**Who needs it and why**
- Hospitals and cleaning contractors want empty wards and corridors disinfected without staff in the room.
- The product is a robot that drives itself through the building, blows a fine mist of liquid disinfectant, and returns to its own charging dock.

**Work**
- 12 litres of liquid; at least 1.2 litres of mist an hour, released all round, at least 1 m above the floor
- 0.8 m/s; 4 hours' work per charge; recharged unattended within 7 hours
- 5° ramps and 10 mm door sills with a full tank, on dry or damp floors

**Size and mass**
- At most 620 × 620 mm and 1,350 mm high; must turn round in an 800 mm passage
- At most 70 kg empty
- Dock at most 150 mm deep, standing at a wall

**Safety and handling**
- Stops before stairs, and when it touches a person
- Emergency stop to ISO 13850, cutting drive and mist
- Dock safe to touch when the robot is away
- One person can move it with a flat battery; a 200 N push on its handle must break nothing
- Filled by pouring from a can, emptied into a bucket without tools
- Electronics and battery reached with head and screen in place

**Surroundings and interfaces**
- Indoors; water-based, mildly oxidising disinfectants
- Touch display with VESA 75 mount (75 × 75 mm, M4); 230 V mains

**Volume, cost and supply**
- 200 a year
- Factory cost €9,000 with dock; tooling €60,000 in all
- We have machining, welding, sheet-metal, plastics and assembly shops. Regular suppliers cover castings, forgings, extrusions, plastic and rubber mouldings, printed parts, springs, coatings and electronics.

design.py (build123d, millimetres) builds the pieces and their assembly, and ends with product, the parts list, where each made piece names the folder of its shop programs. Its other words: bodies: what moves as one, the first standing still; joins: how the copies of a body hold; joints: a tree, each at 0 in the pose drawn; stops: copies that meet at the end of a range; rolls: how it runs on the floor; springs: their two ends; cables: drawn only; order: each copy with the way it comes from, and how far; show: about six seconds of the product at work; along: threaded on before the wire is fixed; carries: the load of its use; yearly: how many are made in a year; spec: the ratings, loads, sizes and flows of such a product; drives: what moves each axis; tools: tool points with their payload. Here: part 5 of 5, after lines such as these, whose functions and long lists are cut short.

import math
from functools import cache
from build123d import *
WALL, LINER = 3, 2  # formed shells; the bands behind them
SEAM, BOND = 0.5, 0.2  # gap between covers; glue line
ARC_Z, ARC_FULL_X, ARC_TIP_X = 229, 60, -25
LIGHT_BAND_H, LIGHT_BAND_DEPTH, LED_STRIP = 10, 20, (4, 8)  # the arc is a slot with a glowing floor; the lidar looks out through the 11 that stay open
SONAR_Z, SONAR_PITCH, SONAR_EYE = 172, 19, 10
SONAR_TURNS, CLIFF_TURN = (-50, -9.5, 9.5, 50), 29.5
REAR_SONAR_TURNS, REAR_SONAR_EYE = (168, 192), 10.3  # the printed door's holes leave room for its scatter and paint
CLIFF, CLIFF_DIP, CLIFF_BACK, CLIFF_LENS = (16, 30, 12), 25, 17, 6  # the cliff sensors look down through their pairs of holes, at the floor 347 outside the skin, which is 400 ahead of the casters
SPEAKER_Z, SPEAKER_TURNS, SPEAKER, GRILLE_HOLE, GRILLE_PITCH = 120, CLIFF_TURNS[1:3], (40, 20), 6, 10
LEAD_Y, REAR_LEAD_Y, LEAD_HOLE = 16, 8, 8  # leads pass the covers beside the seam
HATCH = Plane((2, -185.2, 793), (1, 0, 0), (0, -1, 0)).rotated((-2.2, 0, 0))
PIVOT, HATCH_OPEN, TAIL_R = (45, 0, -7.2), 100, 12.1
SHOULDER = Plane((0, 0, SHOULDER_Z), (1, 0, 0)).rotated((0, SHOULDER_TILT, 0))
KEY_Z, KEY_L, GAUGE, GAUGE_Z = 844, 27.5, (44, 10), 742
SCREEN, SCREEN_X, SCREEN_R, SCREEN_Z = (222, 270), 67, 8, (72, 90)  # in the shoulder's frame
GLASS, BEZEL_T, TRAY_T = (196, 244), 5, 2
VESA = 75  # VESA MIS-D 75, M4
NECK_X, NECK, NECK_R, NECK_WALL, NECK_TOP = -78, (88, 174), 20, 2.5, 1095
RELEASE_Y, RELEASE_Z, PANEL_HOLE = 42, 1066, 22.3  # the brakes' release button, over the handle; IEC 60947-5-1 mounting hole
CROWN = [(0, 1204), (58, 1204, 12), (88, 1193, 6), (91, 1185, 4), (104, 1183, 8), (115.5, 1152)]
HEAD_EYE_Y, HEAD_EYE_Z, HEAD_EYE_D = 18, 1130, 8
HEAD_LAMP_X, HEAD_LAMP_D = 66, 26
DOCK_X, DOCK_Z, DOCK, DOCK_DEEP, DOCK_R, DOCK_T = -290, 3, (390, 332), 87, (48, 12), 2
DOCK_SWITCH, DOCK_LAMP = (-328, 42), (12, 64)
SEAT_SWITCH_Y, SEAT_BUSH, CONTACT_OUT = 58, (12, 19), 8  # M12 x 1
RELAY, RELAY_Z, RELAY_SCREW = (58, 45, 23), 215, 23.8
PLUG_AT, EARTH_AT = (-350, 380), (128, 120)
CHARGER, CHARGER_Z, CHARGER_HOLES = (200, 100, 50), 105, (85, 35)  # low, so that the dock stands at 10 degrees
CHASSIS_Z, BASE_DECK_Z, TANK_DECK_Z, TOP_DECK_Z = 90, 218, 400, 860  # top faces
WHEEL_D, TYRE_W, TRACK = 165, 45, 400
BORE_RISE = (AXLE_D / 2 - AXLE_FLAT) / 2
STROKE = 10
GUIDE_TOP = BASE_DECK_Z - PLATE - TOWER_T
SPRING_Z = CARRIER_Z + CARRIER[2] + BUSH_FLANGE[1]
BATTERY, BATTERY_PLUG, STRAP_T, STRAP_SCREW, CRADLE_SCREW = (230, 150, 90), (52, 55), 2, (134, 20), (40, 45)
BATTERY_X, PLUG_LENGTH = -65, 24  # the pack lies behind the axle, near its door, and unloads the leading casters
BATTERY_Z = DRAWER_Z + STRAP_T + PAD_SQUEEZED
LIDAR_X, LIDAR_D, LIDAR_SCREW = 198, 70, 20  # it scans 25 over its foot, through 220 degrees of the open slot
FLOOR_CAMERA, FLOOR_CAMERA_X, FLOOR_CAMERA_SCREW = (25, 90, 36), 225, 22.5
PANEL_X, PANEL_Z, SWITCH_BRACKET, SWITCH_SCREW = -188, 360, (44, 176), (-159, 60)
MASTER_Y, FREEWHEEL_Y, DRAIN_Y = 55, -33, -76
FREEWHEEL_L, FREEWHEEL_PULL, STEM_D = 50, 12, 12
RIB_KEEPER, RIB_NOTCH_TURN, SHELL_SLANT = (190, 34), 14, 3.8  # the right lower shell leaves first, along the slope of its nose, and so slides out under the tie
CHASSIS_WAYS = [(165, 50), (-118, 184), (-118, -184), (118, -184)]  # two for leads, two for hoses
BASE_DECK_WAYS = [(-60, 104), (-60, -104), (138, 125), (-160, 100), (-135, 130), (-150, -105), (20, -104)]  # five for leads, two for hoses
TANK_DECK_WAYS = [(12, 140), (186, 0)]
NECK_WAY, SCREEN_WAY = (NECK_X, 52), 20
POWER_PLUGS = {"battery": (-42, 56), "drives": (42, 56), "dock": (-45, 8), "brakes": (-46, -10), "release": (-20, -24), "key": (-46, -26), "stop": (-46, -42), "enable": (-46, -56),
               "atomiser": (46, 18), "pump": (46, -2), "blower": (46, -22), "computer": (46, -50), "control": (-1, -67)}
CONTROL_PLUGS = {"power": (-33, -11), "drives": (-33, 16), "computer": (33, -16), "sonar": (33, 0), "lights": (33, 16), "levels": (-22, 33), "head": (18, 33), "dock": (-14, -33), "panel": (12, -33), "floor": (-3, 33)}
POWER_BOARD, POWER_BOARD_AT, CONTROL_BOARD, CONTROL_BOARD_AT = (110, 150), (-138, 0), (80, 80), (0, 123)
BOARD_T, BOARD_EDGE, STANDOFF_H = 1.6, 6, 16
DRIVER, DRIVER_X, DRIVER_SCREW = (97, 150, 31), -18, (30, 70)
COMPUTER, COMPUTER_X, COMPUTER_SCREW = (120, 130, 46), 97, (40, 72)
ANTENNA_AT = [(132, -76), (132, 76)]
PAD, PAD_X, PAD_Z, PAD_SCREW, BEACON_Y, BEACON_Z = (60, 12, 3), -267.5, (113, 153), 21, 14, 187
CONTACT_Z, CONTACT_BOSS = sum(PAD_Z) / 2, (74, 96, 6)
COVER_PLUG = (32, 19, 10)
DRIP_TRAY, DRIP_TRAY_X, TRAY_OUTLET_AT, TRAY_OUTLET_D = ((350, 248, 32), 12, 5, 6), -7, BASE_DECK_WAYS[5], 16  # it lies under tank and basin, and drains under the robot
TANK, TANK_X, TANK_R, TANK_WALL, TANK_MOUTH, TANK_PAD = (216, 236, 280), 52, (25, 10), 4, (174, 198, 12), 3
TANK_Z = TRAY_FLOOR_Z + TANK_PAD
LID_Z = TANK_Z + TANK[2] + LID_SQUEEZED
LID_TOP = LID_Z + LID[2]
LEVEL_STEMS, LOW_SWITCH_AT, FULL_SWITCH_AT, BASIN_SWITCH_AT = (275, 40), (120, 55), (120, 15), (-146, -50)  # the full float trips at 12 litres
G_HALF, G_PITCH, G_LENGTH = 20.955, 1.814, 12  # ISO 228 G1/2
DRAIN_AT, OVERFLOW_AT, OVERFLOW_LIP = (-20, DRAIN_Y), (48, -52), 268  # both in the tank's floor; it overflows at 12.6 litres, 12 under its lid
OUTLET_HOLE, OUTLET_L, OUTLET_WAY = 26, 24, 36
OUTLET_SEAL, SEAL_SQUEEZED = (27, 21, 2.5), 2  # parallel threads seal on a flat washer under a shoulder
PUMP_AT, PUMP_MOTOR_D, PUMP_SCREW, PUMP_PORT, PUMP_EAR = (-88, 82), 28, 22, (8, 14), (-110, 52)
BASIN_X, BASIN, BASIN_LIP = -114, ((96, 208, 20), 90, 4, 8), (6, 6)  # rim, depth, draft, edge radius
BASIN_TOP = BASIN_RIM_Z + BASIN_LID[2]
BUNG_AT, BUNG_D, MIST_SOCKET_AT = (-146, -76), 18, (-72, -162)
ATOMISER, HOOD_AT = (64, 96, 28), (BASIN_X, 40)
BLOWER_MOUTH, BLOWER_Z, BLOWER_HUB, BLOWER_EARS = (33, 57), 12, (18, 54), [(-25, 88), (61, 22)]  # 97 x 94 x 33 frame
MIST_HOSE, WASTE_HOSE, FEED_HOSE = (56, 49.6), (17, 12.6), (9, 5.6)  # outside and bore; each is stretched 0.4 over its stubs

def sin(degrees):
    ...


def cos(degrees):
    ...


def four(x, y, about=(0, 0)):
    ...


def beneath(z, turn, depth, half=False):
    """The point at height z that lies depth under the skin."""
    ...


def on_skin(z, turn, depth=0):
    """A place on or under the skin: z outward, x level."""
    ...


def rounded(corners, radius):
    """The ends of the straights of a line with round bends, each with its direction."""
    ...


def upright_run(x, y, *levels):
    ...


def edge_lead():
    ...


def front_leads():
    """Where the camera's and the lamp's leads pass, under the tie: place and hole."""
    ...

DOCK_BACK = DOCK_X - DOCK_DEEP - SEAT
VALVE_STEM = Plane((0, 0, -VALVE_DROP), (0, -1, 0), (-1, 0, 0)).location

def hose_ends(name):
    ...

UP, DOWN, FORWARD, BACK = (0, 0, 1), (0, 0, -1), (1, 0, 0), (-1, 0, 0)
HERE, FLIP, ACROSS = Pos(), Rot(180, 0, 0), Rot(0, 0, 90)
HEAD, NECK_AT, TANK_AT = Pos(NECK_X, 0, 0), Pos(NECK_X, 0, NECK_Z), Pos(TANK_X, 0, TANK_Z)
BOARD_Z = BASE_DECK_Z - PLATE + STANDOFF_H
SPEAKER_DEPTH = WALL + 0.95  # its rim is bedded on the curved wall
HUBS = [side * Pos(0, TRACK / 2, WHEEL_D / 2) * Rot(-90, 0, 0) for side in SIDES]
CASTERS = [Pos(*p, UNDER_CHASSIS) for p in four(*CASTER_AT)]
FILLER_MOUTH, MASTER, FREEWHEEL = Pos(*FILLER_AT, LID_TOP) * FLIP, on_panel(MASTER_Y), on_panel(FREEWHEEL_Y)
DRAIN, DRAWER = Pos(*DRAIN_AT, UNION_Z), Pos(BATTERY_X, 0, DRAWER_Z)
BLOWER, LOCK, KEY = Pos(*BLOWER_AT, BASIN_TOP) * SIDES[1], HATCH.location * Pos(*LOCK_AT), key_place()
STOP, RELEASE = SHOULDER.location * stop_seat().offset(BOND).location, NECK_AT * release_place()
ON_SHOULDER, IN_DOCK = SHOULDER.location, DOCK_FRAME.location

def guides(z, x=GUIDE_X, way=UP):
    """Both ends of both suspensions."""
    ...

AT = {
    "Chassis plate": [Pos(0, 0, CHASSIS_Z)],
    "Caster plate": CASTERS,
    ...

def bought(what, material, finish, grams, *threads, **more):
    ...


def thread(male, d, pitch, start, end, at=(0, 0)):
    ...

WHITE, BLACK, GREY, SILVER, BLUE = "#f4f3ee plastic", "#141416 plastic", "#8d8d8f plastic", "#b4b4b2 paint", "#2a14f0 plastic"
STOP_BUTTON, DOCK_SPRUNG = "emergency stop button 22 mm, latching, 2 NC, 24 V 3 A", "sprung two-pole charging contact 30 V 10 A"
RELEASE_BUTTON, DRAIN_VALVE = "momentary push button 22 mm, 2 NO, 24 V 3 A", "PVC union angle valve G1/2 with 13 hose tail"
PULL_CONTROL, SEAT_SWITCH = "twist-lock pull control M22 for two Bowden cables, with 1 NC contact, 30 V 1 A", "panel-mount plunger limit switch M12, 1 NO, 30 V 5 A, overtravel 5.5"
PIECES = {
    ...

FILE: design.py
    "Tank outlet": bought("spin-weld tank boss G1/2", "HDPE", "black plastic", 10, thread(False, G_HALF, G_PITCH, TANK_WALL, -OUTLET_L)),
    "Outlet grommet": bought(f"sealing grommet for a {OUTLET_WAY} hole, groove 7", "rubber EPDM", "black rubber", 5),
    "Overflow pipe": bought(f"standpipe G1/2 x {OVERFLOW_LIP + G_LENGTH} with collar", "PVC", GREY, 68, thread(True, G_HALF, G_PITCH, -G_LENGTH, SEAL_SQUEEZED)),
    "Outlet seal": bought("flat sealing washer for G1/2, {} x {} x {}".format(*OUTLET_SEAL), "rubber FKM", "black rubber", 1),
    "Hose tail": bought("union elbow G1/2 with 13 hose tail", "PVC", GREY, 18, thread(True, G_HALF, G_PITCH, 0, G_LENGTH)),
    "Tray outlet": bought("flanged hose tail 13", "ABS", "black plastic", 4),
    **{name: bought("silicone hose 13 x 17", "silicone", "white rubber", grams, tube=WASTE_HOSE[0]) for name, grams in (("Drain hose", 70), ("Overflow hose", 45), ("Tray hose", 40), ("Leak hose", 28))},
    "Hose holder": bought("self-adhesive spring clip for a 17 hose", "PA6", "white plastic", 2),
    **{name: bought("silicone hose 6 x 9", "silicone", "white rubber", grams, tube=FEED_HOSE[0]) for name, grams in (("Suction hose", 10), ("Feed hose", 5))},
    "Mist hose": bought("flexible silicone duct 50", "silicone", "grey rubber", 130, tube=MIST_HOSE[0]),
    **{f"{name} clip": bought(f"stainless hose clip for {size[0]}", "stainless steel 304", "steel", grams) for name, size, grams in (("Waste", WASTE_HOSE, 3), ("Feed", FEED_HOSE, 1), ("Mist", MIST_HOSE, 13))},
    "Drain valve": bought(DRAIN_VALVE, "PVC", GREY, 35, thread(True, G_HALF, G_PITCH, 0, G_LENGTH)),
    "Drain plug": bought(DRAIN_VALVE, "PVC", GREY, 6),
    "Drain lever": bought("push-on valve stem extension with wing handle, cut to length", "PVC", "red plastic", 30),
    "Charger": bought("battery charger 230 V to 29.4 V 7 A, with fuse, short-circuit proof", "aluminium 6063-T6", "black paint", 1050, *[thread(False, 4, 0.7, 0, 8, p) for p in four(*CHARGER_HOLES)]),
    "Dock contact block": bought(DOCK_SPRUNG, "PA6", "black plastic", 150),
    "Dock contact": bought(DOCK_SPRUNG, "copper", "copper", 25),
    "Dock seat switch": bought(SEAT_SWITCH, "PBT-GF30", "black plastic", 45, thread(True, SEAT_BUSH[0], 1, 0, SEAT_BUSH[1])),
    "Dock plunger": bought(SEAT_SWITCH, "stainless steel 304", "steel", 4),
    "Dock relay": bought("solid-state DC relay 60 V 20 A, control 4 to 32 V", "PBT-GF30", "black plastic", 85),
    "Dock beacon": bought("infrared homing beacon with left, middle and right beams, 30 V 0.5 W", "PC", "black plastic", 12),
    "Dock lamp": bought("green LED light bar 30 V 0.5 W", "PC", "#5cf03c plastic", 3),
    "Dock switch": bought("round snap-in rocker switch 20 mm, 250 V 6 A", "PA6", "black plastic", 6),
    "Cord bush": bought("snap-in cord grip for a 14 hole", "PA6", "black plastic", 2),
    "Mains plug": bought("mains plug 250 V 10 A", "PVC", "black plastic", 35),
}


def copies(name, *numbers):
    return [f"{name}-{n}" for n in numbers or range(1, len(AT.get(name, [HERE])) + 1)]


def every(*names):
    return [copy for name in names for copy in copies(name)]


def xyz(vector):
    return [round(v, 4) for v in vector]


def spot(place, x=0, y=0, z=0):
    return xyz((place * Pos(x, y, z)).position)


def axis(place, way=UP):
    return xyz(Vector(spot(place, *(1000 * v for v in way))).sub(place.position) / 1000)


# ================================================================ bodies, joints and joins
RUN = 700
SIDE_NAMES, CASTER_NAMES = ("left", "right"), ("front left", "front right", "rear left", "rear right")
BODIES, JOINTS, STOPS, SPRINGS = {"frame": ["Chassis plate-1"]}, [], [], []
for n, side in enumerate(SIDE_NAMES, 1):
    pair = (2 * n - 1, 2 * n)
    BODIES[f"{side} carrier"] = [f"{name}-{n}" for name in ("Wheel carrier", "Axle cap", "Hub stator", "Hub encoder", "Hub brake")] + [c for name in ("Guide bush", "Lower bush", "Axle cap screw", "Hub bearing") for c in copies(name, *pair)]
    BODIES[f"{side} wheel"] = [f"{name}-{n}" for name in ("Hub rotor", "Hub cover", "Hub magnets", "Hub brake disc", "Tyre")]
    JOINTS += [{"name": f"{side} suspension", "type": "slide", "on": "frame", "moves": f"{side} carrier", "at": spot(AT["Wheel carrier"][n - 1]), "axis": UP, "range": [-STROKE, STROKE]},
               {"name": f"{side} wheel", "type": "hinge", "on": f"{side} carrier", "moves": f"{side} wheel", "at": spot(HUBS[n - 1]), "axis": [0, 1, 0]}]
    STOPS += [{"joint": f"{side} suspension", "at": -STROKE, "between": [f"Wheel carrier-{n}", f"Buffer-{pair[0]}"]},
              {"joint": f"{side} suspension", "at": STROKE, "between": [f"Guide bush-{pair[0]}", f"Guide rod-{pair[0]}"]}]
    SPRINGS += [{"copy": f"Wheel spring-{k}", "from": [f"{side} carrier", spot(guides(SPRING_Z)[k - 1])], "to": ["frame", spot(guides(GUIDE_TOP)[k - 1])]} for k in pair]
for n, corner in enumerate(CASTER_NAMES, 1):
    BODIES[f"{corner} fork"], BODIES[f"{corner} caster"] = [f"Caster fork-{n}"], [f"Caster wheel-{n}"]
    JOINTS += [{"name": f"{corner} swivel", "type": "hinge", "on": "frame", "moves": f"{corner} fork", "at": spot(CASTERS[n - 1]), "axis": UP},
               {"name": f"{corner} caster", "type": "hinge", "on": f"{corner} fork", "moves": f"{corner} caster", "at": spot(AT["Caster wheel"][n - 1]), "axis": [0, 1, 0]}]
BODIES.update({"hatch": every("Hatch", "Stop pin", "Lock barrel") + ["Lock nut-1"], "lock": every("Lock plug", "Lock cam", "Cam washer", "Cam screw"), "key": every("Key", "Key ring"), "stop knob": ["Stop knob-1"],
               "release knob": ["Release knob-1"], "freewheel knob": ["Freewheel knob-1"], "drain lever": every("Drain plug", "Drain lever"), "filler cap": ["Filler cap-1", "O-ring-2"],
               "dock": every(*[name for name in PIECES if name.startswith("Dock")], "Pillar screw", "Earth stud", "Earth washer", "Earth nut", "Charger", "Cord bush", "Mains plug")})
JOINTS += [
    {"name": "hatch", "type": "hinge", "on": "frame", "moves": "hatch", "at": spot(HATCH.location, *PIVOT), "axis": xyz(HATCH.y_dir), "range": [0, HATCH_OPEN], "after": {"lock": 90}, "holds_by": "hand"},
    {"name": "lock", "type": "hinge", "on": "hatch", "moves": "lock", "at": spot(LOCK), "axis": axis(LOCK), "range": [0, 90], "holds_by": ["Lock plug-1", "Lock barrel-1"]},
    {"name": "key", "type": "hinge", "on": "frame", "moves": "key", "at": spot(KEY), "axis": axis(KEY), "range": [0, 90], "holds_by": ["Key-1", "Key switch-1"]},
    {"name": "stop", "type": "slide", "on": "frame", "moves": "stop knob", "at": spot(STOP), "axis": axis(STOP, DOWN), "range": [0, 4], "holds_by": ["Stop knob-1", "Stop switch-1"]},
    {"name": "release", "type": "slide", "on": "frame", "moves": "release knob", "at": spot(RELEASE), "axis": axis(RELEASE, DOWN), "range": [0, 4], "holds_by": "hand"},
    # Pulled with 80 N and twisted to lock, it lifts both brakes through two Bowden cables, with no power at all; its contact takes the driver's enable away. The twist is left out
    {"name": "freewheel", "type": "slide", "on": "frame", "moves": "freewheel knob", "at": spot(FREEWHEEL), "axis": BACK, "range": [0, FREEWHEEL_PULL], "holds_by": ["Freewheel knob-1", "Freewheel control-1"]},
    {"name": "drain", "type": "hinge", "on": "frame", "moves": "drain lever", "at": spot(DRAIN * VALVE_STEM), "axis": FORWARD, "range": [0, 90], "holds_by": ["Drain plug-1", "Drain valve-1"]},
    {"name": "filler cap", "type": "slide", "on": "frame", "moves": "filler cap", "at": spot(FILLER_MOUTH), "axis": axis(FILLER_MOUTH, DOWN), "range": [0, 80], "comes_out": True,
     "after": {"lock": 90, "hatch": HATCH_OPEN}, "holds_by": "hand"},  # its O-ring holds it over the first 12; the hand lifts it out of the funnel and takes it sideways through the hatch
    {"name": "dock", "type": "slide", "on": "frame", "moves": "dock", "at": [PAD_X, 0, PAD_Z[0]], "axis": BACK, "range": [0, RUN], "loose": True},
]
STOPS += [{"joint": "hatch", "at": HATCH_OPEN, "between": ["Stop pin-1", "Hatch frame-1"]}]


def join(how, these, those):
    return [[a, b, how] for a in these for b in those]


def halves(name):
    return every(f"Left {name}", f"Right {name}")


BRACKET_NUTS = {1: (5, 7, 9, 10), 2: (6, 8, 11, 12)}
HOSE_ENDS = {  # clip and stub
    "Drain hose": [("Waste clip-1", "Drain valve-1")], "Overflow hose": [("Waste clip-2", "Hose tail-1")], "Tray hose": [("Waste clip-3", "Tray outlet-1")], "Leak hose": [("Waste clip-4", "Tray outlet-2")],
    "Suction hose": [("Feed clip-1", "Pump-1"), ("Feed clip-2", "Riser-1")], "Feed hose": [("Feed clip-3", "Pump-1"), ("Feed clip-4", "Feed stub-1")],
    "Mist hose": [("Mist clip-1", "Hood stub-1"), ("Mist clip-2", "Mist pipe-1")],
}
JOINS = [
    *[[f"{bush}-{k}", f"Wheel carrier-{(k + 1) // 2}", "press"] for bush in ("Guide bush", "Lower bush") for k in range(1, 5)],
    *[[f"Buffer-{k}", f"Guide rod-{k}", "press"] for k in range(1, 5)],  # stretched on
    *join("press", every("Standoff"), ["Base deck-1"]),
    *join("press", every("Saddle nut"), ["Shoulder saddle-1"]),
    *join("press", copies("Clinch nut", 1, 2, 3, 4), ["Screen foot-1"]),
    *[[nut, f"Head bracket-{n}", "press"] for n, numbers in BRACKET_NUTS.items() for nut in copies("Clinch nut", *numbers)],
    # the knurled inserts are melted in with an iron
    *join("press", copies("Insert", *range(1, 9)), ["Base rib-1"]),
    *join("press", copies("Insert", 9, 10, 11, 12), ["Door sill-1"]),
    *join("press", copies("Insert", 13, 14, 15, 16), ["Door lintel-1"]),
    *join("press", copies("Insert", 17, 18), ["Blower duct-1"]),
    *join("press", copies("Insert", 19, 20), ["Door jamb-1"]),
    *join("press", copies("Insert", 21, 22), ["Door jamb-2"]),
    *join("press", every("Pad insert"), ["Battery door-1"]),
    *join("glue", every("Hatch pin"), ["Hatch frame-1"]),
    *join("glue", every("Stop pin"), ["Hatch-1"]),
    ["Battery pad-1", "Battery cradle-1", "glue"], ["Lid gasket-1", "Tank lid-1", "glue"],  # self-adhesive foam
    *join("glue", every("Battery runner"), ["Chassis plate-1"]),  # acrylic transfer tape
    *[[plug, seat, "glue"] for plug, seat in zip(every("Cover plug"), every("Base deck", "Tank deck", "Shoulder saddle", "Top deck", "Neck"))],
    ["Drain lever-1", "Drain plug-1", "press"], ["Hose holder-1", "Service door-1", "glue"], ["Drain hose-1", "Hose holder-1", "clamp"],
    *join("weld", every("Tank outlet"), ["Tank-1"]),
    *[[f"O-ring-{n}", plug, "press"] for n, plug in enumerate(every("Spigot", "Filler cap"), 1)],  # stretched into their grooves
    ["O-ring-1", "Mist pipe-1", "press"],  # a push fit by hand, the ring squeezed 17%
    ["Cable bung-1", "Basin lid-1", "press"], ["Atomiser-1", "Basin-1", "rests"], ["Blower filter-1", "Blower guard-1", "glue"],  # self-adhesive at its rim; it is peeled off to be renewed
    # wetted PVC and ABS are cemented all round, so these joins seal
    *join("glue", ["Basin-1", "Baffle-1"], ["Basin lid-1"]),
    *join("glue", every("Hood stub", "Feed stub"), ["Mist hood-1"]),
    ["Baffle-2", "Basin-1", "glue"], ["Riser-1", "Tank lid-1", "glue"], ["Tray outlet-1", "Drip tray-1", "glue"], ["Tray outlet-2", "Leak tray-1", "glue"],
    ["Pipe collar-1", "Mist pipe-1", "glue"], ["Spigot-1", "Head floor-1", "glue"],
    *[[f"{name}-1", other, "clamp"] for name, ends in HOSE_ENDS.items() for end in ends for other in end],
    *join("glue", every("Base rib"), halves("base shell")),
    ["Light band-1", "Base rib-2", "glue"], ["LED strip-1", "Light band-1", "glue"],  # clear adhesive, on the strip's lit face
    *[[f"Cliff sensor-{n}", f"Cliff holder-{n}", "glue"] for n in range(1, 5)],
    *join("glue", copies("Sonar", 1, 2) + copies("Cliff holder", 3, 4) + ["Door jamb-2"], ["Right base shell-1"]),
    *join("glue", copies("Sonar", 3, 4) + copies("Cliff holder", 1, 2) + ["Door jamb-1"], ["Left base shell-1"]),
    *[[f"Speaker-{n}", shell, "glue"] for n, shell in enumerate(halves("base shell"), 1)],
    *join("glue", every("Beacon receiver") + copies("Sonar", 5, 6), ["Battery door-1"]),
    ["Safety edge-1", "Bottom band-1", "glue"],
    *join("glue", every("Bottom band", "Slot pane"), ["Slot bezel-1"]),
    *[[rib, shell, "glue"] for rib, shell in zip(every("Lower rib"), halves("lower shell"))],
    ["Tie-1", "Left lower shell-1", "glue"],  # the right shell's edge slides under it
    *[[band, shell, "glue"] for band, shell in zip(halves("waist band"), halves("upper shell"))],  # the lower shells lap over it
    *join("glue", every("Camera", "Tie lamp"), ["Tie-1"]),
    *join("glue", every("Upper rib", "Chest panel"), halves("upper shell")),
    ["Hatch frame-1", "Right upper shell-1", "glue"], ["Battery gauge-1", "Chest panel-1", "glue"], ["Key ring-1", "Key-1", "linked"],
    *join("glue", every("Display", "Screen gasket"), ["Screen bezel-1"]),
    *join("glue", every("Collar", "Chest brow"), ["Shoulder-1"]),
    ["Neck panel-1", "Neck-1", "glue"],
    *join("glue", every("Head lamp", "Presence sensor", "Neck flare"), ["Head bowl-1"]),
    *join("glue", every("Head pillar"), ["Head floor-1"]),
    *join("glue", every("Nozzle", "Head floor"), ["Head crown-1"]),
    *join("glue", every("Dock face", "Dock pillar", "Dock contact block", "Dock beacon", "Dock lamp"), ["Dock case-1"]),
    *join("snap", every("Dock switch", "Cord bush"), ["Dock case-1"]),
]


# ================================================================ order of assembly
def put(these, way=None, travel=0):
    return [{"put": these, **({"from": list(way), "travel": travel} if way else {})}]


def fit(name, travel, *numbers, way=UP):
    """The copies of a piece, each along its own axis; those that come the same way go in one step."""
    steps = {}
    for copy in copies(name, *numbers):
        steps.setdefault(tuple(axis(AT.get(name, [HERE])[int(copy.rsplit("-")[-1]) - 1], way)), []).append(copy)
    return [step for direction, these in steps.items() for step in put(these, direction, travel)]


def group(name, steps, way, travel):
    return [{"group": name, "steps": steps}] + put([f"@{name}"], way, travel)


def steered(name, steps, *path):
    return [{"group": name, "steps": steps}, {"put": [f"@{name}"], "path": [xyz(move) for move in path]}]


def suspension(n):
    pair, side = (2 * n - 1, 2 * n), SIDE_NAMES[n - 1]
    motor = [c for c in BODIES[f"{side} carrier"] + BODIES[f"{side} wheel"] if c.startswith(("Hub", "Tyre"))]
    slide = put([f"Wheel carrier-{n}"]) + fit("Guide bush", 40, *pair) + fit("Lower bush", 25, *pair) + fit("Guide rod", 70, *pair) + fit("Buffer", 10, *pair, way=DOWN)
    return group(f"{side} slide", slide, UP, 40) + fit("Rod screw", 20, *pair) + fit("Wheel spring", 60, *pair) + put([f"Tower-{n}"], UP, 130) + fit("Tower screw", 20, *range(4 * n - 3, 4 * n + 1)) + put(motor, DOWN, 140)


def banded(side, k):
    return put([f"{side} upper shell-1"]) + put([f"{side} waist band-1"], (0, -k, 0), 200)


def from_inside(name, *numbers):
    """Down into the base cover, then outward on to its wall."""
    return [{"put": [f"{name}-{n}"], "path": [[45 * v for v in axis(AT[name][n - 1], DOWN)], [0, 0, 140]]} for n in numbers]


def slack_clips(name):
    return [step for clip, _ in HOSE_ENDS[name] for piece, n in [clip.rsplit("-")] for step in fit(piece, 35, int(n))]


def led_along(name):
    return [{"put": [f"{name}-1"], "in_place": "threaded"}]


def laid(*names):
    """The slack clips go over the stubs; then the hose is led along its way and pushed on, and they are drawn tight."""
    return [step for name in names for step in slack_clips(name) + led_along(name)]


TANK_DECK_STEPS = (put(["Tank deck-1"]) + fit("Grommet", 10, 12, 13) + fit("Upper post", 20) + fit("Post screw", 25, *range(9, 17)) + fit("Basin pillar", 10) + fit("Basin screw", 15)
                   + fit("Switch bracket", 10, way=DOWN) + fit("Bracket washer", 5) + fit("Bracket screw", 12) + fit("Master switch", 35) + fit("Mist socket", 20)
                   + put(every("Freewheel control", "Freewheel knob"), BACK, 55) + fit("Panel nut", 50, 1, 4, 5) + fit("Hose grommet", 10) + fit("Tray spacer", 10) + fit("Rib keeper", 10)
                   + fit("Tie rod", 20) + fit("Tie rod nut", 15, 5, 6, 7, 8) + fit("Tie rod nut", 180, 9, 10, 11, 12, way=DOWN))
LID_STEPS = (put(["Tank lid-1"]) + fit("Lid gasket", 10, way=DOWN) + fit("High level switch", 20, 1, way=DOWN) + fit("Low level switch", 20, way=DOWN) + fit("Riser", 40, way=DOWN) + fit("Pump", 40, way=DOWN) + fit("Pump screw", 20)
             + fit("Funnel gasket", 10) + fit("Hood spacer", 10, 5, 6))
BASIN_STEPS = (put(["Basin-1"]) + fit("Baffle", 95, 2) + group("basin lid", put(["Basin lid-1"]) + fit("Baffle", 30, 1, way=DOWN) + fit("High level switch", 20, 2, way=DOWN), UP, 45)
               + fit("Atomiser", 110) + fit("Cable bung", 20) + fit("Hood gasket", 30) + fit("Hood spacer", 10, 1, 2, 3, 4)
               + group("hood", put(["Mist hood-1"]) + fit("Hood stub", 10) + fit("Feed stub", 10), UP, 30) + fit("Hood screw", 20)
               + group("duct", put(["Blower duct-1"]) + fit("Insert", 10, 17, 18), UP, 20) + fit("Duct screw", 15) + fit("Blower", 15) + fit("Blower guard", 10) + fit("Blower screw", 45) + fit("Blower filter", 10))
BASE_COVER_STEPS = (put(["Left base shell-1"]) + put(every("Base rib"), (0, -1, 0), 290) + fit("Insert", 10, *range(1, 9)) + put(["Right base shell-1"], (0, -1, 0), 290)
                    + [step for n in (1, 2) for step in group(f"jamb {n}", put([f"Door jamb-{n}"]) + fit("Insert", 10, 17 + 2 * n, 18 + 2 * n), FORWARD, 40)]
                    + from_inside("Sonar", 1, 2, 3, 4) + from_inside("Speaker", 1, 2) + from_inside("Cliff holder", 1, 2, 3, 4) + from_inside("Cliff sensor", 1, 2, 3, 4) + fit("Light band", 25) + fit("LED strip", 25))
BATTERY_STEPS = (put(["Battery tray-1"]) + fit("Battery cradle", 10) + fit("Cradle screw", 40, 1, 2, 3, 4) + fit("Battery pad", 40) + put(every("Battery", "Battery plug"), UP, 40)
                 + fit("Battery strap", 110) + fit("Cradle screw", 12, 5, 6, 7, 8))
BATTERY_DOOR_STEPS = put(["Battery door-1"]) + fit("Pad insert", 8) + fit("Beacon receiver", 12, way=DOWN) + fit("Sonar", 10, 5, 6, way=DOWN) + fit("Charging pad", 10) + fit("Pad screw", 12)
LEFT_COVER_STEPS = (put(["Left lower shell-1"]) + put(["Lower rib-1"], (0, -1, 0), 220)
                    + group("tie", put(["Tie-1"]) + fit("Camera", 15, way=DOWN) + put(["Tie lamp-1"], FORWARD, 15), FORWARD, 20))
RIGHT_COVER_STEPS = put(["Right lower shell-1"]) + put(["Lower rib-2"], (0, 1, 0), 220)
HATCH_STEPS = put(["Hatch-1"]) + put(every("Lock barrel", "Lock plug"), axis(LOCK), 25) + fit("Lock nut", 20, 1)
CHEST_STEPS = put(["Chest panel-1"]) + put(every("Key switch", "Key"), axis(KEY), 35) + fit("Lock nut", 30, 2) + fit("Battery gauge", 10, way=DOWN) + [{"put": ["Key ring-1"], "in_place": "threaded"}]
UPPER_COVER_STEPS = (banded("Right", -1) + group("hatch frame", put(["Hatch frame-1"]) + group("hatch", HATCH_STEPS, axis(LOCK), 45) + fit("Hatch pin", 25) + fit("Stop pin", 25)
                                                          + fit("Lock cam", 12, way=DOWN) + fit("Cam washer", 12) + fit("Cam screw", 12), (0, 1, 0), 40)
                     + put(["Upper rib-1"], (0, 1, 0), 200) + group("left upper half", banded("Left", 1), (0, 1, 0), 200) + group("chest", CHEST_STEPS, FORWARD, 50))
SHOULDER_STEPS = put(["Shoulder-1"]) + put(["Chest brow-1"], FORWARD, 20) + put(every("Stop switch", "Stop knob"), axis(STOP), 45) + fit("Panel nut", 40, 3)
SCREEN_STEPS = put(["Screen tray-1"]) + fit("Display", 20) + fit("Screen mount", 20, way=DOWN) + fit("Display screw", 15) + fit("Mount grommet", 10) + fit("Screen gasket", 15) + fit("Screen bezel", 15)
HEAD_STEPS = (put(["Head bowl-1"]) + [step for n, numbers in BRACKET_NUTS.items() for step in group(f"head bracket {n}", put([f"Head bracket-{n}"]) + fit("Clinch nut", 5, *numbers), DOWN, 10)]
              + fit("Head screw", 12, 1, 2, 3, 4) + fit("Head lamp", 20) + fit("Presence sensor", 15, way=DOWN) + fit("Neck flare", 20, way=DOWN)
              + group("mist chamber", put(["Head floor-1"]) + fit("Spigot", 10) + fit("O-ring", 20, 1) + fit("Head pillar", 15, way=DOWN) + fit("Head crown", 15) + fit("Nozzle", 10), UP, 70) + fit("Bowl screw", 15))

DOCK_STEPS = (put(["Dock foot-1"]) + fit("Earth stud", 15) + fit("Earth washer", 15) + fit("Earth nut", 15) + fit("Charger", 20) + fit("Dock screw", 15)
              + fit("Dock relay", 20) + fit("Dock relay screw", 15) + fit("Dock relay nut", 25)
              + fit("Dock pillar", 10, way=DOWN) + fit("Pillar screw", 15)  # the case is cemented on to the standing pillars, which so meet their holes
              + group("dock case", put(["Dock case-1"]) + put(every("Dock contact block", "Dock contact"), BACK, 90) + fit("Dock beacon", 90, way=DOWN) + fit("Dock face", 20)
                      + put(every("Dock seat switch", "Dock plunger"), BACK, 90) + fit("Dock switch nut", 30) + fit("Dock lamp", 20) + fit("Dock switch", 25) + fit("Cord bush", 15), FORWARD, 110))
ORDER = [
    *put(["Chassis plate-1"]), *fit("Grommet", 10, 1, 2, 3, 4), *fit("Battery runner", 10), *fit("Tray keeper", 15), *fit("Floor camera", 20, way=DOWN), *fit("Camera screw", 15),
    *suspension(1), *suspension(2), *fit("Axle cap", 15, way=DOWN), *fit("Axle cap screw", 25),
    *group("base deck", put(["Base deck-1"]) + fit("Standoff", 20, way=DOWN) + fit("Grommet", 10, *range(5, 12)), UP, 20), *fit("Deck screw", 20),
    *group("lidar", put(["Lidar shelf-1"]) + fit("Lidar", 20, way=DOWN) + fit("Lidar screw", 15), UP, 20), *fit("Shelf screw", 12),
    *put(every("Power board", "Control board", "Wheel driver", "Computer"), UP, 30), *fit("Board screw", 10), *fit("Unit screw", 12),
    *fit("Lower post", 140), *fit("Post screw", 25, *range(1, 9)),
    *group("tank deck", TANK_DECK_STEPS, UP, 30), *fit("Sunk post screw", 25, *range(1, 9)),
    *group("drip tray", put(["Drip tray-1"]) + fit("Tray outlet", 40, 1), UP, 500), *fit("Outlet grommet", 15), *fit("Tank pad", 470),
    *group("tank", put(["Tank-1"]) + fit("Tank outlet", 10, way=DOWN) + fit("Outlet seal", 290, 1) + fit("Overflow pipe", 290), UP, 490),
    *fit("Outlet seal", 10, 2, 3), *put(every("Drain valve", "Drain plug"), DOWN, 15), *fit("Drain lever", 160), *fit("Hose tail", 15, way=DOWN), *laid("Overflow hose", "Tray hose"),
    *slack_clips("Drain hose"),  # the limp drain hose is clipped on here too; it takes its drawn way once the door is on
    *group("leak tray", put(["Leak tray-1"]) + fit("Tray outlet", 40, 2), DOWN, 20), *fit("Tray screw", 20, 3, 4), *laid("Leak hose"),
    *fit("Tank belt", 320), *fit("Tie rod nut", 170, 13, 14, 15, 16), *fit("Tie rod nut", 40, 1, 2, 3, 4, way=DOWN), *fit("Tie rod washer", 40, 5, 6, 7, 8, way=DOWN),
    *group("lid", LID_STEPS, UP, 450), *fit("Tie rod washer", 20, 1, 2, 3, 4), *fit("Lid nut", 20), *laid("Suction hose"),
    *group("top deck", put(["Top deck-1"]) + fit("Grommet", 10, 14) + fit("Handle bracket", 20) + fit("Neck grommet", 15) + fit("Neck", 80) + fit("Neck screw", 25)
           + group("saddle", put(["Shoulder saddle-1"]) + fit("Saddle nut", 5), UP, 20) + fit("Saddle screw", 12) + fit("Antenna", 12), UP, 30),
    *fit("Sunk post screw", 25, *range(9, 17)), *group("mist pipe", put(["Mist pipe-1"]) + fit("Pipe collar", 130, way=DOWN), UP, 330),
    *fit("Cover plug", 10, 1, 2, 3, 4), *put(["Cover plug-5"], UP, 30),
    *group("base cover", BASE_COVER_STEPS, UP, 1070),
    *group("bottom band", put(["Bottom band-1"]) + fit("Safety edge", 70) + put(["Slot bezel-1"], FORWARD, 25) + put(["Slot pane-1"], FORWARD, 15), DOWN, 90), *fit("Skirt screw", 20),
    *fit("Band stay", 70, way=DOWN), *fit("Stay screw", 15),
    *[step for n in range(1, 5) for step in put([f"Caster {part}-{n}" for part in ("plate", "fork", "wheel")], DOWN, 60)], *fit("Caster screw", 95),
    *steered("basin", BASIN_STEPS, (0, 0, DRIP_TRAY[1] - TRAY_T + 0.5), (-180, 0, 0)), *fit("Thumb screw", 26), *laid("Feed hose", "Mist hose"),
    {"put": ["Filler funnel-1"], "path": [[0, 0, 20], [0, -220, 0]]}, *fit("Funnel screw", 50), *group("cap", put(["Filler cap-1"]) + fit("O-ring", 20, 2), UP, 60),
    *group("upper cover", UPPER_COVER_STEPS, UP, 610), *fit("Rib screw", 15, 5, 6, 7, 8),
    *fit("Handle spacer", 45, way=DOWN), *put(["Handle-1"], BACK, 40), *fit("Handle screw", 55),
    *group("shoulder", SHOULDER_STEPS, UP, 280), *put(["Top plate-1"], UP, 210), *group("screen foot", put(["Screen foot-1"]) + fit("Clinch nut", 5, 1, 2, 3, 4), xyz(SHOULDER.z_dir), 20),
    *fit("Foot screw", 15), *fit("Foot grommet", 20), *fit("Neck panel", 10), *put(["Collar-1"], UP, 180),
    *group("screen", SCREEN_STEPS, xyz(SHOULDER.z_dir), 30), *fit("Mount screw", 10),
    *put(every("Release switch", "Release knob"), axis(RELEASE), 45), *fit("Panel nut", 40, 2),
    *group("head", HEAD_STEPS, UP, 70), *fit("Head screw", 10, 5, 6, 7, 8),
    # What follows comes off again for service with all the rest in place: the lower shells bare the electronics on every side.
    *group("left lower cover", LEFT_COVER_STEPS, (0, 1, 0), 320), *steered("right lower cover", RIGHT_COVER_STEPS, (-40 * sin(SHELL_SLANT), -40 * cos(SHELL_SLANT), 0), (0, -280, 0)),
    {"put": copies("Rib screw", 1, 2, 3, 4), "path": [[0, 0, 60], [-200, 0, 0]]},
    *steered("sill", put(["Door sill-1"]) + fit("Insert", 10, 9, 10, 11, 12), (15, 0, 0), (0, 0, 20), (-80, 0, 0)),
    *steered("lintel", put(["Door lintel-1"]) + fit("Insert", 10, 13, 14, 15, 16), (3, 0, 0), (0, 0, -20), (-80, 0, 0)), *fit("Door screw", 15, 5, 6, 7, 8),
    *group("service door", put(["Service door-1"]) + fit("Hose holder", 10), BACK, 200), *fit("Door screw", 15, 1, 2, 3, 4), *led_along("Drain hose"),
    *group("battery", BATTERY_STEPS, BACK, 360), *fit("Tray screw", 20, 1, 2), *group("battery door", BATTERY_DOOR_STEPS, BACK, 30), *fit("Door screw", 15, 9, 10, 11, 12),
    *group("dock", DOCK_STEPS, BACK, 60), *put(["Mains plug-1"], UP, 30),
]


# ================================================================ wiring
def lead(d, *corners, colour="black", body="frame", end=None, bend=3.5):
    """A cable along the corners, bent to so many diameters at each; its last bend and its end may ride on another body."""
    points = rounded(corners, bend * d)
    return {"d": d, "finish": f"{colour} rubber", "through": [[end if end and k >= len(points) - 3 else body, xyz(p), xyz(way)] for k, (p, way) in enumerate(points)]}


def power(plug, z, dx=0):
    return upright_run(POWER_BOARD_AT[0] + POWER_PLUGS[plug][0] + dx, POWER_BOARD_AT[1] + POWER_PLUGS[plug][1], BOARD_Z + BOARD_T, z)


def control(plug, z, dx=0):
    return upright_run(CONTROL_BOARD_AT[0] + CONTROL_PLUGS[plug][0] + dx, CONTROL_BOARD_AT[1] + CONTROL_PLUGS[plug][1], BOARD_Z + BOARD_T, z)


def driver(x, y, z):
    return upright_run(DRIVER_X + x, y, BASE_DECK_Z + DRIVER[2], z)


def computer(x, y, z):
    return upright_run(COMPUTER_X + x, y, BASE_DECK_Z + COMPUTER[2], z)


def way(hole, turn, *levels, off=6.3):
    """A cable's place in a grommet."""
    return upright_run(hole[0] + off * cos(turn), hole[1] + off * sin(turn), *levels)


def inward(z, turn, *depths):
    return [on_skin(z, turn, depth).position for depth in depths]


def along(place, *heights, y=0):
    return [spot(place, 0, y, z) for z in heights]


def plugged(d, n, pin, fixed, loose, **more):
    """Two leads that meet in a cover plug, at the place pin on its end faces: the frame's and the cover's."""
    half, (y, z) = COVER_PLUG[0] / 2, pin
    line = [spot(AT["Cover plug"][n - 1], x, y, z) for x in (-half - 4 * d, -half, half, half + 4 * d)]
    return [lead(d, *fixed, *line[:2], **more), lead(d, *line[2:], *loose, **more)]


def cliff(n):
    return along(AT["Cliff sensor"][n - 1], -CLIFF[2] - 14, -CLIFF[2], y=-8)


def axle(k, x, y):
    """Down beside the battery, and into the bore of a hub's axle."""
    return [*upright_run(x, k * y, 135, WHEEL_D / 2 + BORE_RISE), (x, k * TRACK / 2, WHEEL_D / 2 + BORE_RISE)]


(LEFT_WAY, FRONT_WAY), (*MOTOR_WAYS, NOSE_WAY, TAIL_WAY, REAR_WAY) = TANK_DECK_WAYS, BASE_DECK_WAYS[:5]
PLUG_END, TERMINAL_Z = BATTERY_X - BATTERY[0] / 2 - 8 - PLUG_LENGTH, BATTERY_Z + BATTERY_PLUG[1]
MIST_PLUG_Z, FREEWHEEL_END, RELAY_X = TANK_DECK_Z + 45, PANEL_X + FREEWHEEL_L, DOCK_BACK + RELAY[2]
# Rails. Battery: 25.9 V (21 to 29.4), 35 Ah, through the master switch and a 30 A fuse. Drives: the same, 16 A peak, through the 30 A DC stop relay.
#   Before that closes, a switch of its own precharges them through 22 ohms and a resettable fuse; it times out after 0.5 s, whatever the controller does.
#   12 V 5 A: a step-down converter on the power board, switched on by the key. 5 V 2 A and 3.3 V: on the control board. Dock: 29.4 V 7 A, through a 10 A fuse and two diodes side by side.
# Hub motors, their encoders and brakes: one cable each to the wheel driver, which the control board commands by CAN; the brakes' cores go on to the power board.
# Stop button: one contact feeds the relay's coil, the precharge and both brakes (24 V, 0.25 A each), the other the driver's enable input. The control board switches coil, brakes and enable on their low side,
#   only after a reset on the screen. It first sees that the drives' rail is dead, and so finds a welded relay or a shorted precharge switch. A 35 V suppressor across the brakes ends their current fast.
#   The release button frees the brakes straight from the battery while it is held; the freewheel knob frees them by cable, and opens the enable lead.
# Dock: its contacts are dead until the robot presses the seat switch, which works a solid-state relay in the charger's plus lead. Leaving at 0.05 m/s, the current stops 50 ms before they part.
# Atomiser (4 A), pump (0.2 A) and blower (0.5 A), all bought for 20 to 30 V: a MOSFET each on the power board, behind the stop relay. The basin's three leads unplug at the mist socket.
# Computer: 12 V; it feeds and reads lidar, both cameras, display, speakers and antennas. The cameras see a stair head from 1 m; the cliff sensors back them up, ahead and astern, outboard of every wheel.
# Sonars, cliff sensors, safety edge, float switches, presence sensor, both beacon receivers, gauge and lamps: control board, a socket for each group. It reads the dock's voltage to stop on the contacts.
CABLES = [
    # the pack's leads have a loop, so that the plug is drawn and laid aside before the drawer comes out
    lead(5, (PLUG_END, BATTERY_PLUG[0], TERMINAL_Z + 4), (-232, BATTERY_PLUG[0], TERMINAL_Z + 4), (-232, 100, 140), *way(TAIL_WAY, 180, 130, 300, off=4), (-132, 60, 322), (-132, 60, PANEL_Z), (PANEL_X + 30, 60, PANEL_Z), colour="red"),
    lead(5, *power("battery", 300, -4), (-138, 50, 322), (-138, 50, PANEL_Z), (PANEL_X + 30, 50, PANEL_Z), colour="red"),
    lead(5, (PLUG_END, BATTERY_PLUG[0], TERMINAL_Z - 4), (-232, BATTERY_PLUG[0], TERMINAL_Z - 4), (-232, 100, 131), *way(TAIL_WAY, 0, 122, 278, off=4), *power("battery", 278, 4)[::-1]),
    *[cable for k, z, colour in zip((1, -1), PAD_Z, ("black", "red")) for cable in
      plugged(2.8, 1, (3 * k, 3), [*power("dock", 286 + 2 * k, 2.5 * k), *upright_run(-210, 33 + 2 * k, 280, 208)], [(-228, -40, 195), (-228, -30, z), (-236, REAR_LEAD_Y, z), (PAD_X + PAD[2], REAR_LEAD_Y, z)], colour=colour)],
    *[cable for k in (1, -1) for cable in
      plugged(2.5, 1, (5 * k, 7), [*control("dock", 312, 2 * k), (-60, 80 + 2 * k, 312), (-130, 80 + 2 * k, 304), *upright_run(-210, 44 + 2 * k, 290, 206)],
              [(-222, -55, 200), (-232, -35, 170), (-240, k * BEACON_Y, BEACON_Z), (PAD_X + PAD[2] + 6, k * BEACON_Y, BEACON_Z)])],
    lead(7, *power("drives", 292), *driver(-24, 48, 292)[::-1]),
    *[lead(6, *driver(12, k * 52, 300), *upright_run(*hole, 300, 180), *axle(k, 1.6, 100), end=f"{side} carrier") for k, hole, side in zip((1, -1), MOTOR_WAYS, SIDE_NAMES)],
    # the two Bowden cables of the brakes' hand release
    *[lead(3, *[(x, FREEWHEEL_Y + 4 * k, PANEL_Z) for x in (FREEWHEEL_END, -100)], *way(hole, 180, 305, 182), *axle(k, -3.1, 95), colour="grey", end=f"{side} carrier", bend=9)
      for k, hole, side in zip((1, -1), MOTOR_WAYS, SIDE_NAMES)],
    *[lead(2.5, *power("brakes", 272, 2 * k), *driver(6, k * 44, 272)[::-1]) for k in (1, -1)],
    lead(2.5, *power("enable", 300), *upright_run(FREEWHEEL_END - 12, FREEWHEEL_Y, 320, PANEL_Z - 10.5)),
    lead(2.5, *upright_run(FREEWHEEL_END - 6, FREEWHEEL_Y, PANEL_Z - 10.5, 300), *driver(-32, -30, 280)[::-1]),
    lead(4, *power("computer", 284), *computer(-35, -45, 284)[::-1]),
    lead(4, *power("control", 310), *control("power", 310)[::-1]),
    lead(3, *control("drives", 275), *driver(34, 48, 275)[::-1]),
    lead(3, *control("computer", 285), *computer(-45, 50, 285)[::-1]),
    lead(3, *control("sonar", 262), *way(NOSE_WAY, 90, 262, SONAR_Z), *inward(SONAR_Z, SONAR_TURNS[-1], 45, WALL + 12.35)),
    *plugged(3, 1, (0, 7), [*control("sonar", 270, -3), (-135, 128, 270), (-205, 105, 262), *upright_run(-210, 58, 255, 206)], [(-215, -70, 196), *inward(SONAR_Z, REAR_SONAR_TURNS[1], 40, WALL + 12.35)]),
    *[lead(3, spot(a, 8, 0, -11), spot(b, -8, 0, -11)) for a, b in (AT["Sonar"][1:3], AT["Sonar"][4:])],
    *[lead(3, *inward(SONAR_Z - 12, k * SONAR_TURNS[2], WALL + 12.35, 30), *inward(140, k * CLIFF_TURN, 30), *inward(SONAR_Z - 12, k * SONAR_TURNS[3], 30, WALL + 12.35)) for k in (1, -1)],
    lead(2.5, *control("floor", 258, 7), (60, 150, 258), *way(NOSE_WAY, 210, 252, 195), *cliff(1)),
    lead(2.5, *control("floor", 258, 5), (60, 150, 258), *way(NOSE_WAY, 150, 252, 185), (150, -90, 190), *cliff(4)),
    lead(2.5, *control("floor", 258, -2), *way(REAR_WAY, 210, 258, 195), *cliff(2)),
    lead(2.5, *control("floor", 258, -4), *way(REAR_WAY, 0, 258, 195), (-130, 85, 207), (-130, -85, 207), (-130, -135, 200), (-165, -140, 195), *cliff(3)),
    lead(2.5, *control("floor", 264, -7), *way(REAR_WAY, 90, 264, 170), *upright_run(*CHASSIS_WAYS[1], 125, 60), *along(edge_lead(), -22, 1.5)),
    lead(3, (COMPUTER_X + COMPUTER[0] / 2, 0, BASE_DECK_Z + 5), (LIDAR_X - LIDAR_D / 2, 0, BASE_DECK_Z + 5)),
    lead(3, *computer(45, 48, 290), *way(NOSE_WAY, -60, 290, 150), *upright_run(*CHASSIS_WAYS[0], 125, 70), (190, 35, 70), (FLOOR_CAMERA_X - FLOOR_CAMERA[0] / 2, 35, 70)),
    lead(2.5, *control("lights", 258), *inward(ARC_Z + LED_STRIP[1] / 2, 85, 50, LIGHT_BAND_DEPTH + LED_STRIP[0])),
    *plugged(2, 2, (5, 6), [*control("lights", 300, 3), (60, 70, 350)], along(front_leads()[1][0], -16, SEAM)),
    lead(2.5, *computer(-52, -55, 292), (-135, -80, 292), (-205, -92, 280), (-208, -100, 150), *inward(SPEAKER_Z + 5, SPEAKER_TURNS[1], 48, SPEAKER_DEPTH + SPEAKER[1])),
    lead(2.5, *computer(-52, 40, 296), (-70, 135, 290), *way(REAR_WAY, -80, 280, 150), *inward(SPEAKER_Z - 5, SPEAKER_TURNS[0], 48, SPEAKER_DEPTH + SPEAKER[1])),
    *[lead(d, *source, (-66 + dx, -120, 322), *upright_run(MIST_SOCKET_AT[0] + dx, MIST_SOCKET_AT[1] - 3, 322, TANK_DECK_Z - 16))
      for d, dx, source in ((5, -5, power("atomiser", 322)), (3, 0, power("blower", 314)), (2.5, 4, control("levels", 328, -3)))],
    lead(5, *upright_run(MIST_SOCKET_AT[0] - 4, MIST_SOCKET_AT[1], MIST_PLUG_Z, 490), (-118, -152, 524), (-146, -112, 529), *upright_run(*BUNG_AT, 529, 450), (BASIN_X - 15, -30, 430), (BASIN_X - 15, HOOD_AT[1] - ATOMISER[1] / 2, 430)),
    lead(3, *upright_run(MIST_SOCKET_AT[0] + 1, MIST_SOCKET_AT[1] - 3, MIST_PLUG_Z, 520), (-100, -158, 570), spot(BLOWER, 0, BLOWER_HUB[0] + 46.5, BLOWER_Z + BLOWER_HUB[1])),
    lead(2.5, *upright_run(MIST_SOCKET_AT[0] + 1, MIST_SOCKET_AT[1] + 3, MIST_PLUG_Z, 495), (-118, -150, 518), (-156, -110, 522), (-156, -76, 522), *upright_run(*BASIN_SWITCH_AT, 522, BASIN_TOP + 3)),
    lead(3, *power("pump", 322), *way(LEFT_WAY, -90, 345, LID_Z + 28), (-40, PUMP_AT[1] + 25, LID_Z + 28), (-55, PUMP_AT[1], LID_Z + 28), (PUMP_AT[0] + PUMP_MOTOR_D / 2, PUMP_AT[1], LID_Z + 28)),
    *plugged(4, 4, (0, 5), [*power("stop", 326), *way(LEFT_WAY, 180, 355, 770), *way((SCREEN_X, 0), 90, 825, 885), (60, 85, 880)], [spot(STOP, 0, -36, -32), spot(STOP, 0, -10.5, -32)]),
    lead(3.5, *power("release", 334), *way(LEFT_WAY, 0, 350, 815), *way(NECK_WAY, -45, 830, 1010, off=4), (-58, 38, 1040), (-58, 38, RELEASE_Z), (NECK_X - 4, 38, RELEASE_Z)),
    *plugged(3, 5, (0, 5), [*control("head", 300), *way(LEFT_WAY, 90, 340, 826), *way(NECK_WAY, 135, 838, 930, off=4), (-45, 35, 980), (-44, -5, 1040)],
             [(-48, 62, 1000), *upright_run(NECK_X + 1, 46, 1000, HEAD_EYE_Z), (-20, 10, HEAD_EYE_Z), spot(AT["Presence sensor"][0], 10, 0, -8)]),
    lead(2.5, spot(AT["Presence sensor"][0], -6, 0, -8), *upright_run(NECK_X + HEAD_LAMP_X, -6, HEAD_EYE_Z, NECK_TOP + 10)),
    *[lead(2.5, *control("levels", 336 + dx, dx), (60, 60 + dx, 336 + dx), *way(FRONT_WAY, turn, 365, 735), *upright_run(*switch, 735, LID_TOP + 3)) for dx, turn, switch in ((0, 154, LOW_SWITCH_AT), (3, -154, FULL_SWITCH_AT))],
    lead(6, *computer(23, -45, 320), *upright_run(*FRONT_WAY, 350, 800), *upright_run(SCREEN_X, 0, 820, 900), *along(ON_SHOULDER * Pos(SCREEN_X, 0), 25, SCREEN_Z[0] + TRAY_T)),
    *plugged(3, 2, (-2, 5), computer(20, 45, 385), [beneath(z, RIB_NOTCH_TURN, 7.5) for z in (384, 415, 480)] + along(front_leads()[0][0], -20, 0.6)),
    *plugged(3, 3, (4, 5), [*power("key", 316), (-60, 20, 316), (100, 10, 335), *way(FRONT_WAY, -51, 360, 770), *upright_run(163, 34, 825, 881)],
             [*upright_run(163, -34, 881, 835), *along(KEY, -60, -KEY_L)]),
    *plugged(2.5, 3, (-4, 5), [*control("panel", 330), *way(FRONT_WAY, 51, 360, 700), *upright_run(168, 42, 800, 889)],
             [*upright_run(168, -42, 889, 770), *along(AT["Battery gauge"][0], -22, -5.15)]),
    *[lead(2, *computer(-10, k * 45, 340), *way(FRONT_WAY, k * 103, 365, 810), *upright_run(*antenna, 830, TOP_DECK_Z - 7)) for k, antenna in zip((-1, 1), ANTENNA_AT)],
    lead(6.4, (PLUG_AT[0], PLUG_AT[1] - 16, 11), (PLUG_AT[0], 330, 11), (-328, 285, 14), *along(AT["Cord bush"][0], 45, -40), *along(AT["Dock switch"][0], -60, -20), body="dock"),
    lead(2.5, *along(AT["Cord bush"][0], -10, -22, y=4.5), (-328, 171, 105), (-350, *EARTH_AT), (DOCK_BACK + 8, *EARTH_AT), colour="green and yellow", body="dock"),
    lead(5, *upright_run(DOCK_SWITCH[0] - 1, -176, DOCK_SWITCH[1] + 9.9, CHARGER_Z), (-350, -125, CHARGER_Z), (-350, -CHARGER[0] / 2, CHARGER_Z), body="dock"),
    lead(3, (DOCK_BACK + CHARGER[2], 10, PAD_Z[0]), (DOCK_X - WALL - 16, 10, PAD_Z[0]), body="dock"),
    lead(3, *upright_run(-340, -11, CHARGER_Z + CHARGER[1] / 2, RELAY_Z - 15), (RELAY_X, -11, RELAY_Z - 15), colour="red", body="dock"),
    lead(3, (RELAY_X, -11, RELAY_Z + 15), *upright_run(-322, -11, RELAY_Z + 15, PAD_Z[1]), (DOCK_X - WALL - 16, -11, PAD_Z[1]), colour="red", body="dock"),
    lead(2, (DOCK_BACK + CHARGER[2], SEAT_SWITCH_Y, CONTACT_Z), spot(AT["Dock seat switch"][0], z=-24), colour="red", body="dock"),
    lead(2, spot(AT["Dock seat switch"][0], 0, 25, -16), spot(AT["Dock seat switch"][0], 0, 70, -16), (-335, 11, RELAY_Z + 15), (RELAY_X, 11, RELAY_Z + 15), colour="red", body="dock"),
    lead(2, *upright_run(-340, 11, CHARGER_Z + CHARGER[1] / 2, RELAY_Z - 15), (RELAY_X, 11, RELAY_Z - 15), body="dock"),
    lead(2.5, *upright_run(-350, 0, CHARGER_Z + CHARGER[1] / 2, BEACON_Z), (DOCK_X - WALL - 8, 0, BEACON_Z), body="dock"),
    lead(2, *upright_run(-335, 20, CHARGER_Z + CHARGER[1] / 2, 280), *along(AT["Dock lamp"][0], -24, SEAM - 12), body="dock"),
]

product = {
    "name": "Autonomous mist disinfection robot with charging dock",
    "yearly": 200,
    "pieces": PIECES,
    "bodies": BODIES,
    "joins": JOINS,
    "joints": JOINTS,
    "stops": STOPS,
    "springs": SPRINGS,
    # 59 kg empty, 72 full. On 5 degrees with a full tank, speeding up at 0.5 m/s2, each wheel needs 4.4 N m; at rest 2.5, which its 4 N m brake holds without power.
    # The driver's ramps stay under 1 m/s2 and the brakes give 1.4 to 1.65; the rear casters lift from 1.8.
    "drives": [{"joint": f"{side} wheel", "by": [f"Hub stator-{n}", f"Hub rotor-{n}"], "rated": 5, "peak": 12, "speed": 560, "brake": True} for n, side in enumerate(SIDE_NAMES, 1)],
    "rolls": {"along": FORWARD, "wheels": [[f"{side} wheel", f"Tyre-{n}"] for n, side in enumerate(SIDE_NAMES, 1)] + [[f"{corner} caster", f"Caster wheel-{n}"] for n, corner in enumerate(CASTER_NAMES, 1)]},
    "cables": CABLES,
    "order": ORDER,
    "show": [{"move": {"lock": 90}, "seconds": 0.4}, {"move": {"hatch": HATCH_OPEN}, "seconds": 0.7}, {"move": {"hatch": 0}, "seconds": 0.6}, {"move": {"lock": 0}, "seconds": 0.3},
             {"light": True, "seconds": 0.5}, {"move": {"roll": RUN, "dock": RUN}, "seconds": 2}, {"move": {"roll": 0, "dock": 0}, "seconds": 2}],
    "tools": [{"on": "Tank-1", "at": spot(TANK_AT, z=130), "payload_kg": 12}],  # the liquid in the full tank
    "carries": [{"on": ["Tank-1"], "newtons": 120}],
    "spec": {"grams": 65000, "size": [None, None, CROWN[0][1]],
             "volts": 25.9, "watts": 190, "run_hours": 4, "mates": [["Screen mount-1", f"VESA {VESA}"]],
             "loads": [{"on": "Handle-1", "newtons": 200, "way": FORWARD}],  # the handle's strength: a free robot rolls away, and a chocked, empty one rocks from 40 N and goes over its stays' toes at 130
             "flows": [{"of": "air", "bar": 0.003, "in": spot(BLOWER, z=BLOWER_Z / 2), "out": spot(AT["Nozzle"][0]), "bore": 8},
                       {"of": "water", "bar": 0.03, "in": [*DRAIN_AT, TANK_Z], "out": spot(hose_ends("Drain hose")[1], z=5), "open": {"drain": 90}, "shut": {"drain": 0}, "bore": 8}]},
}
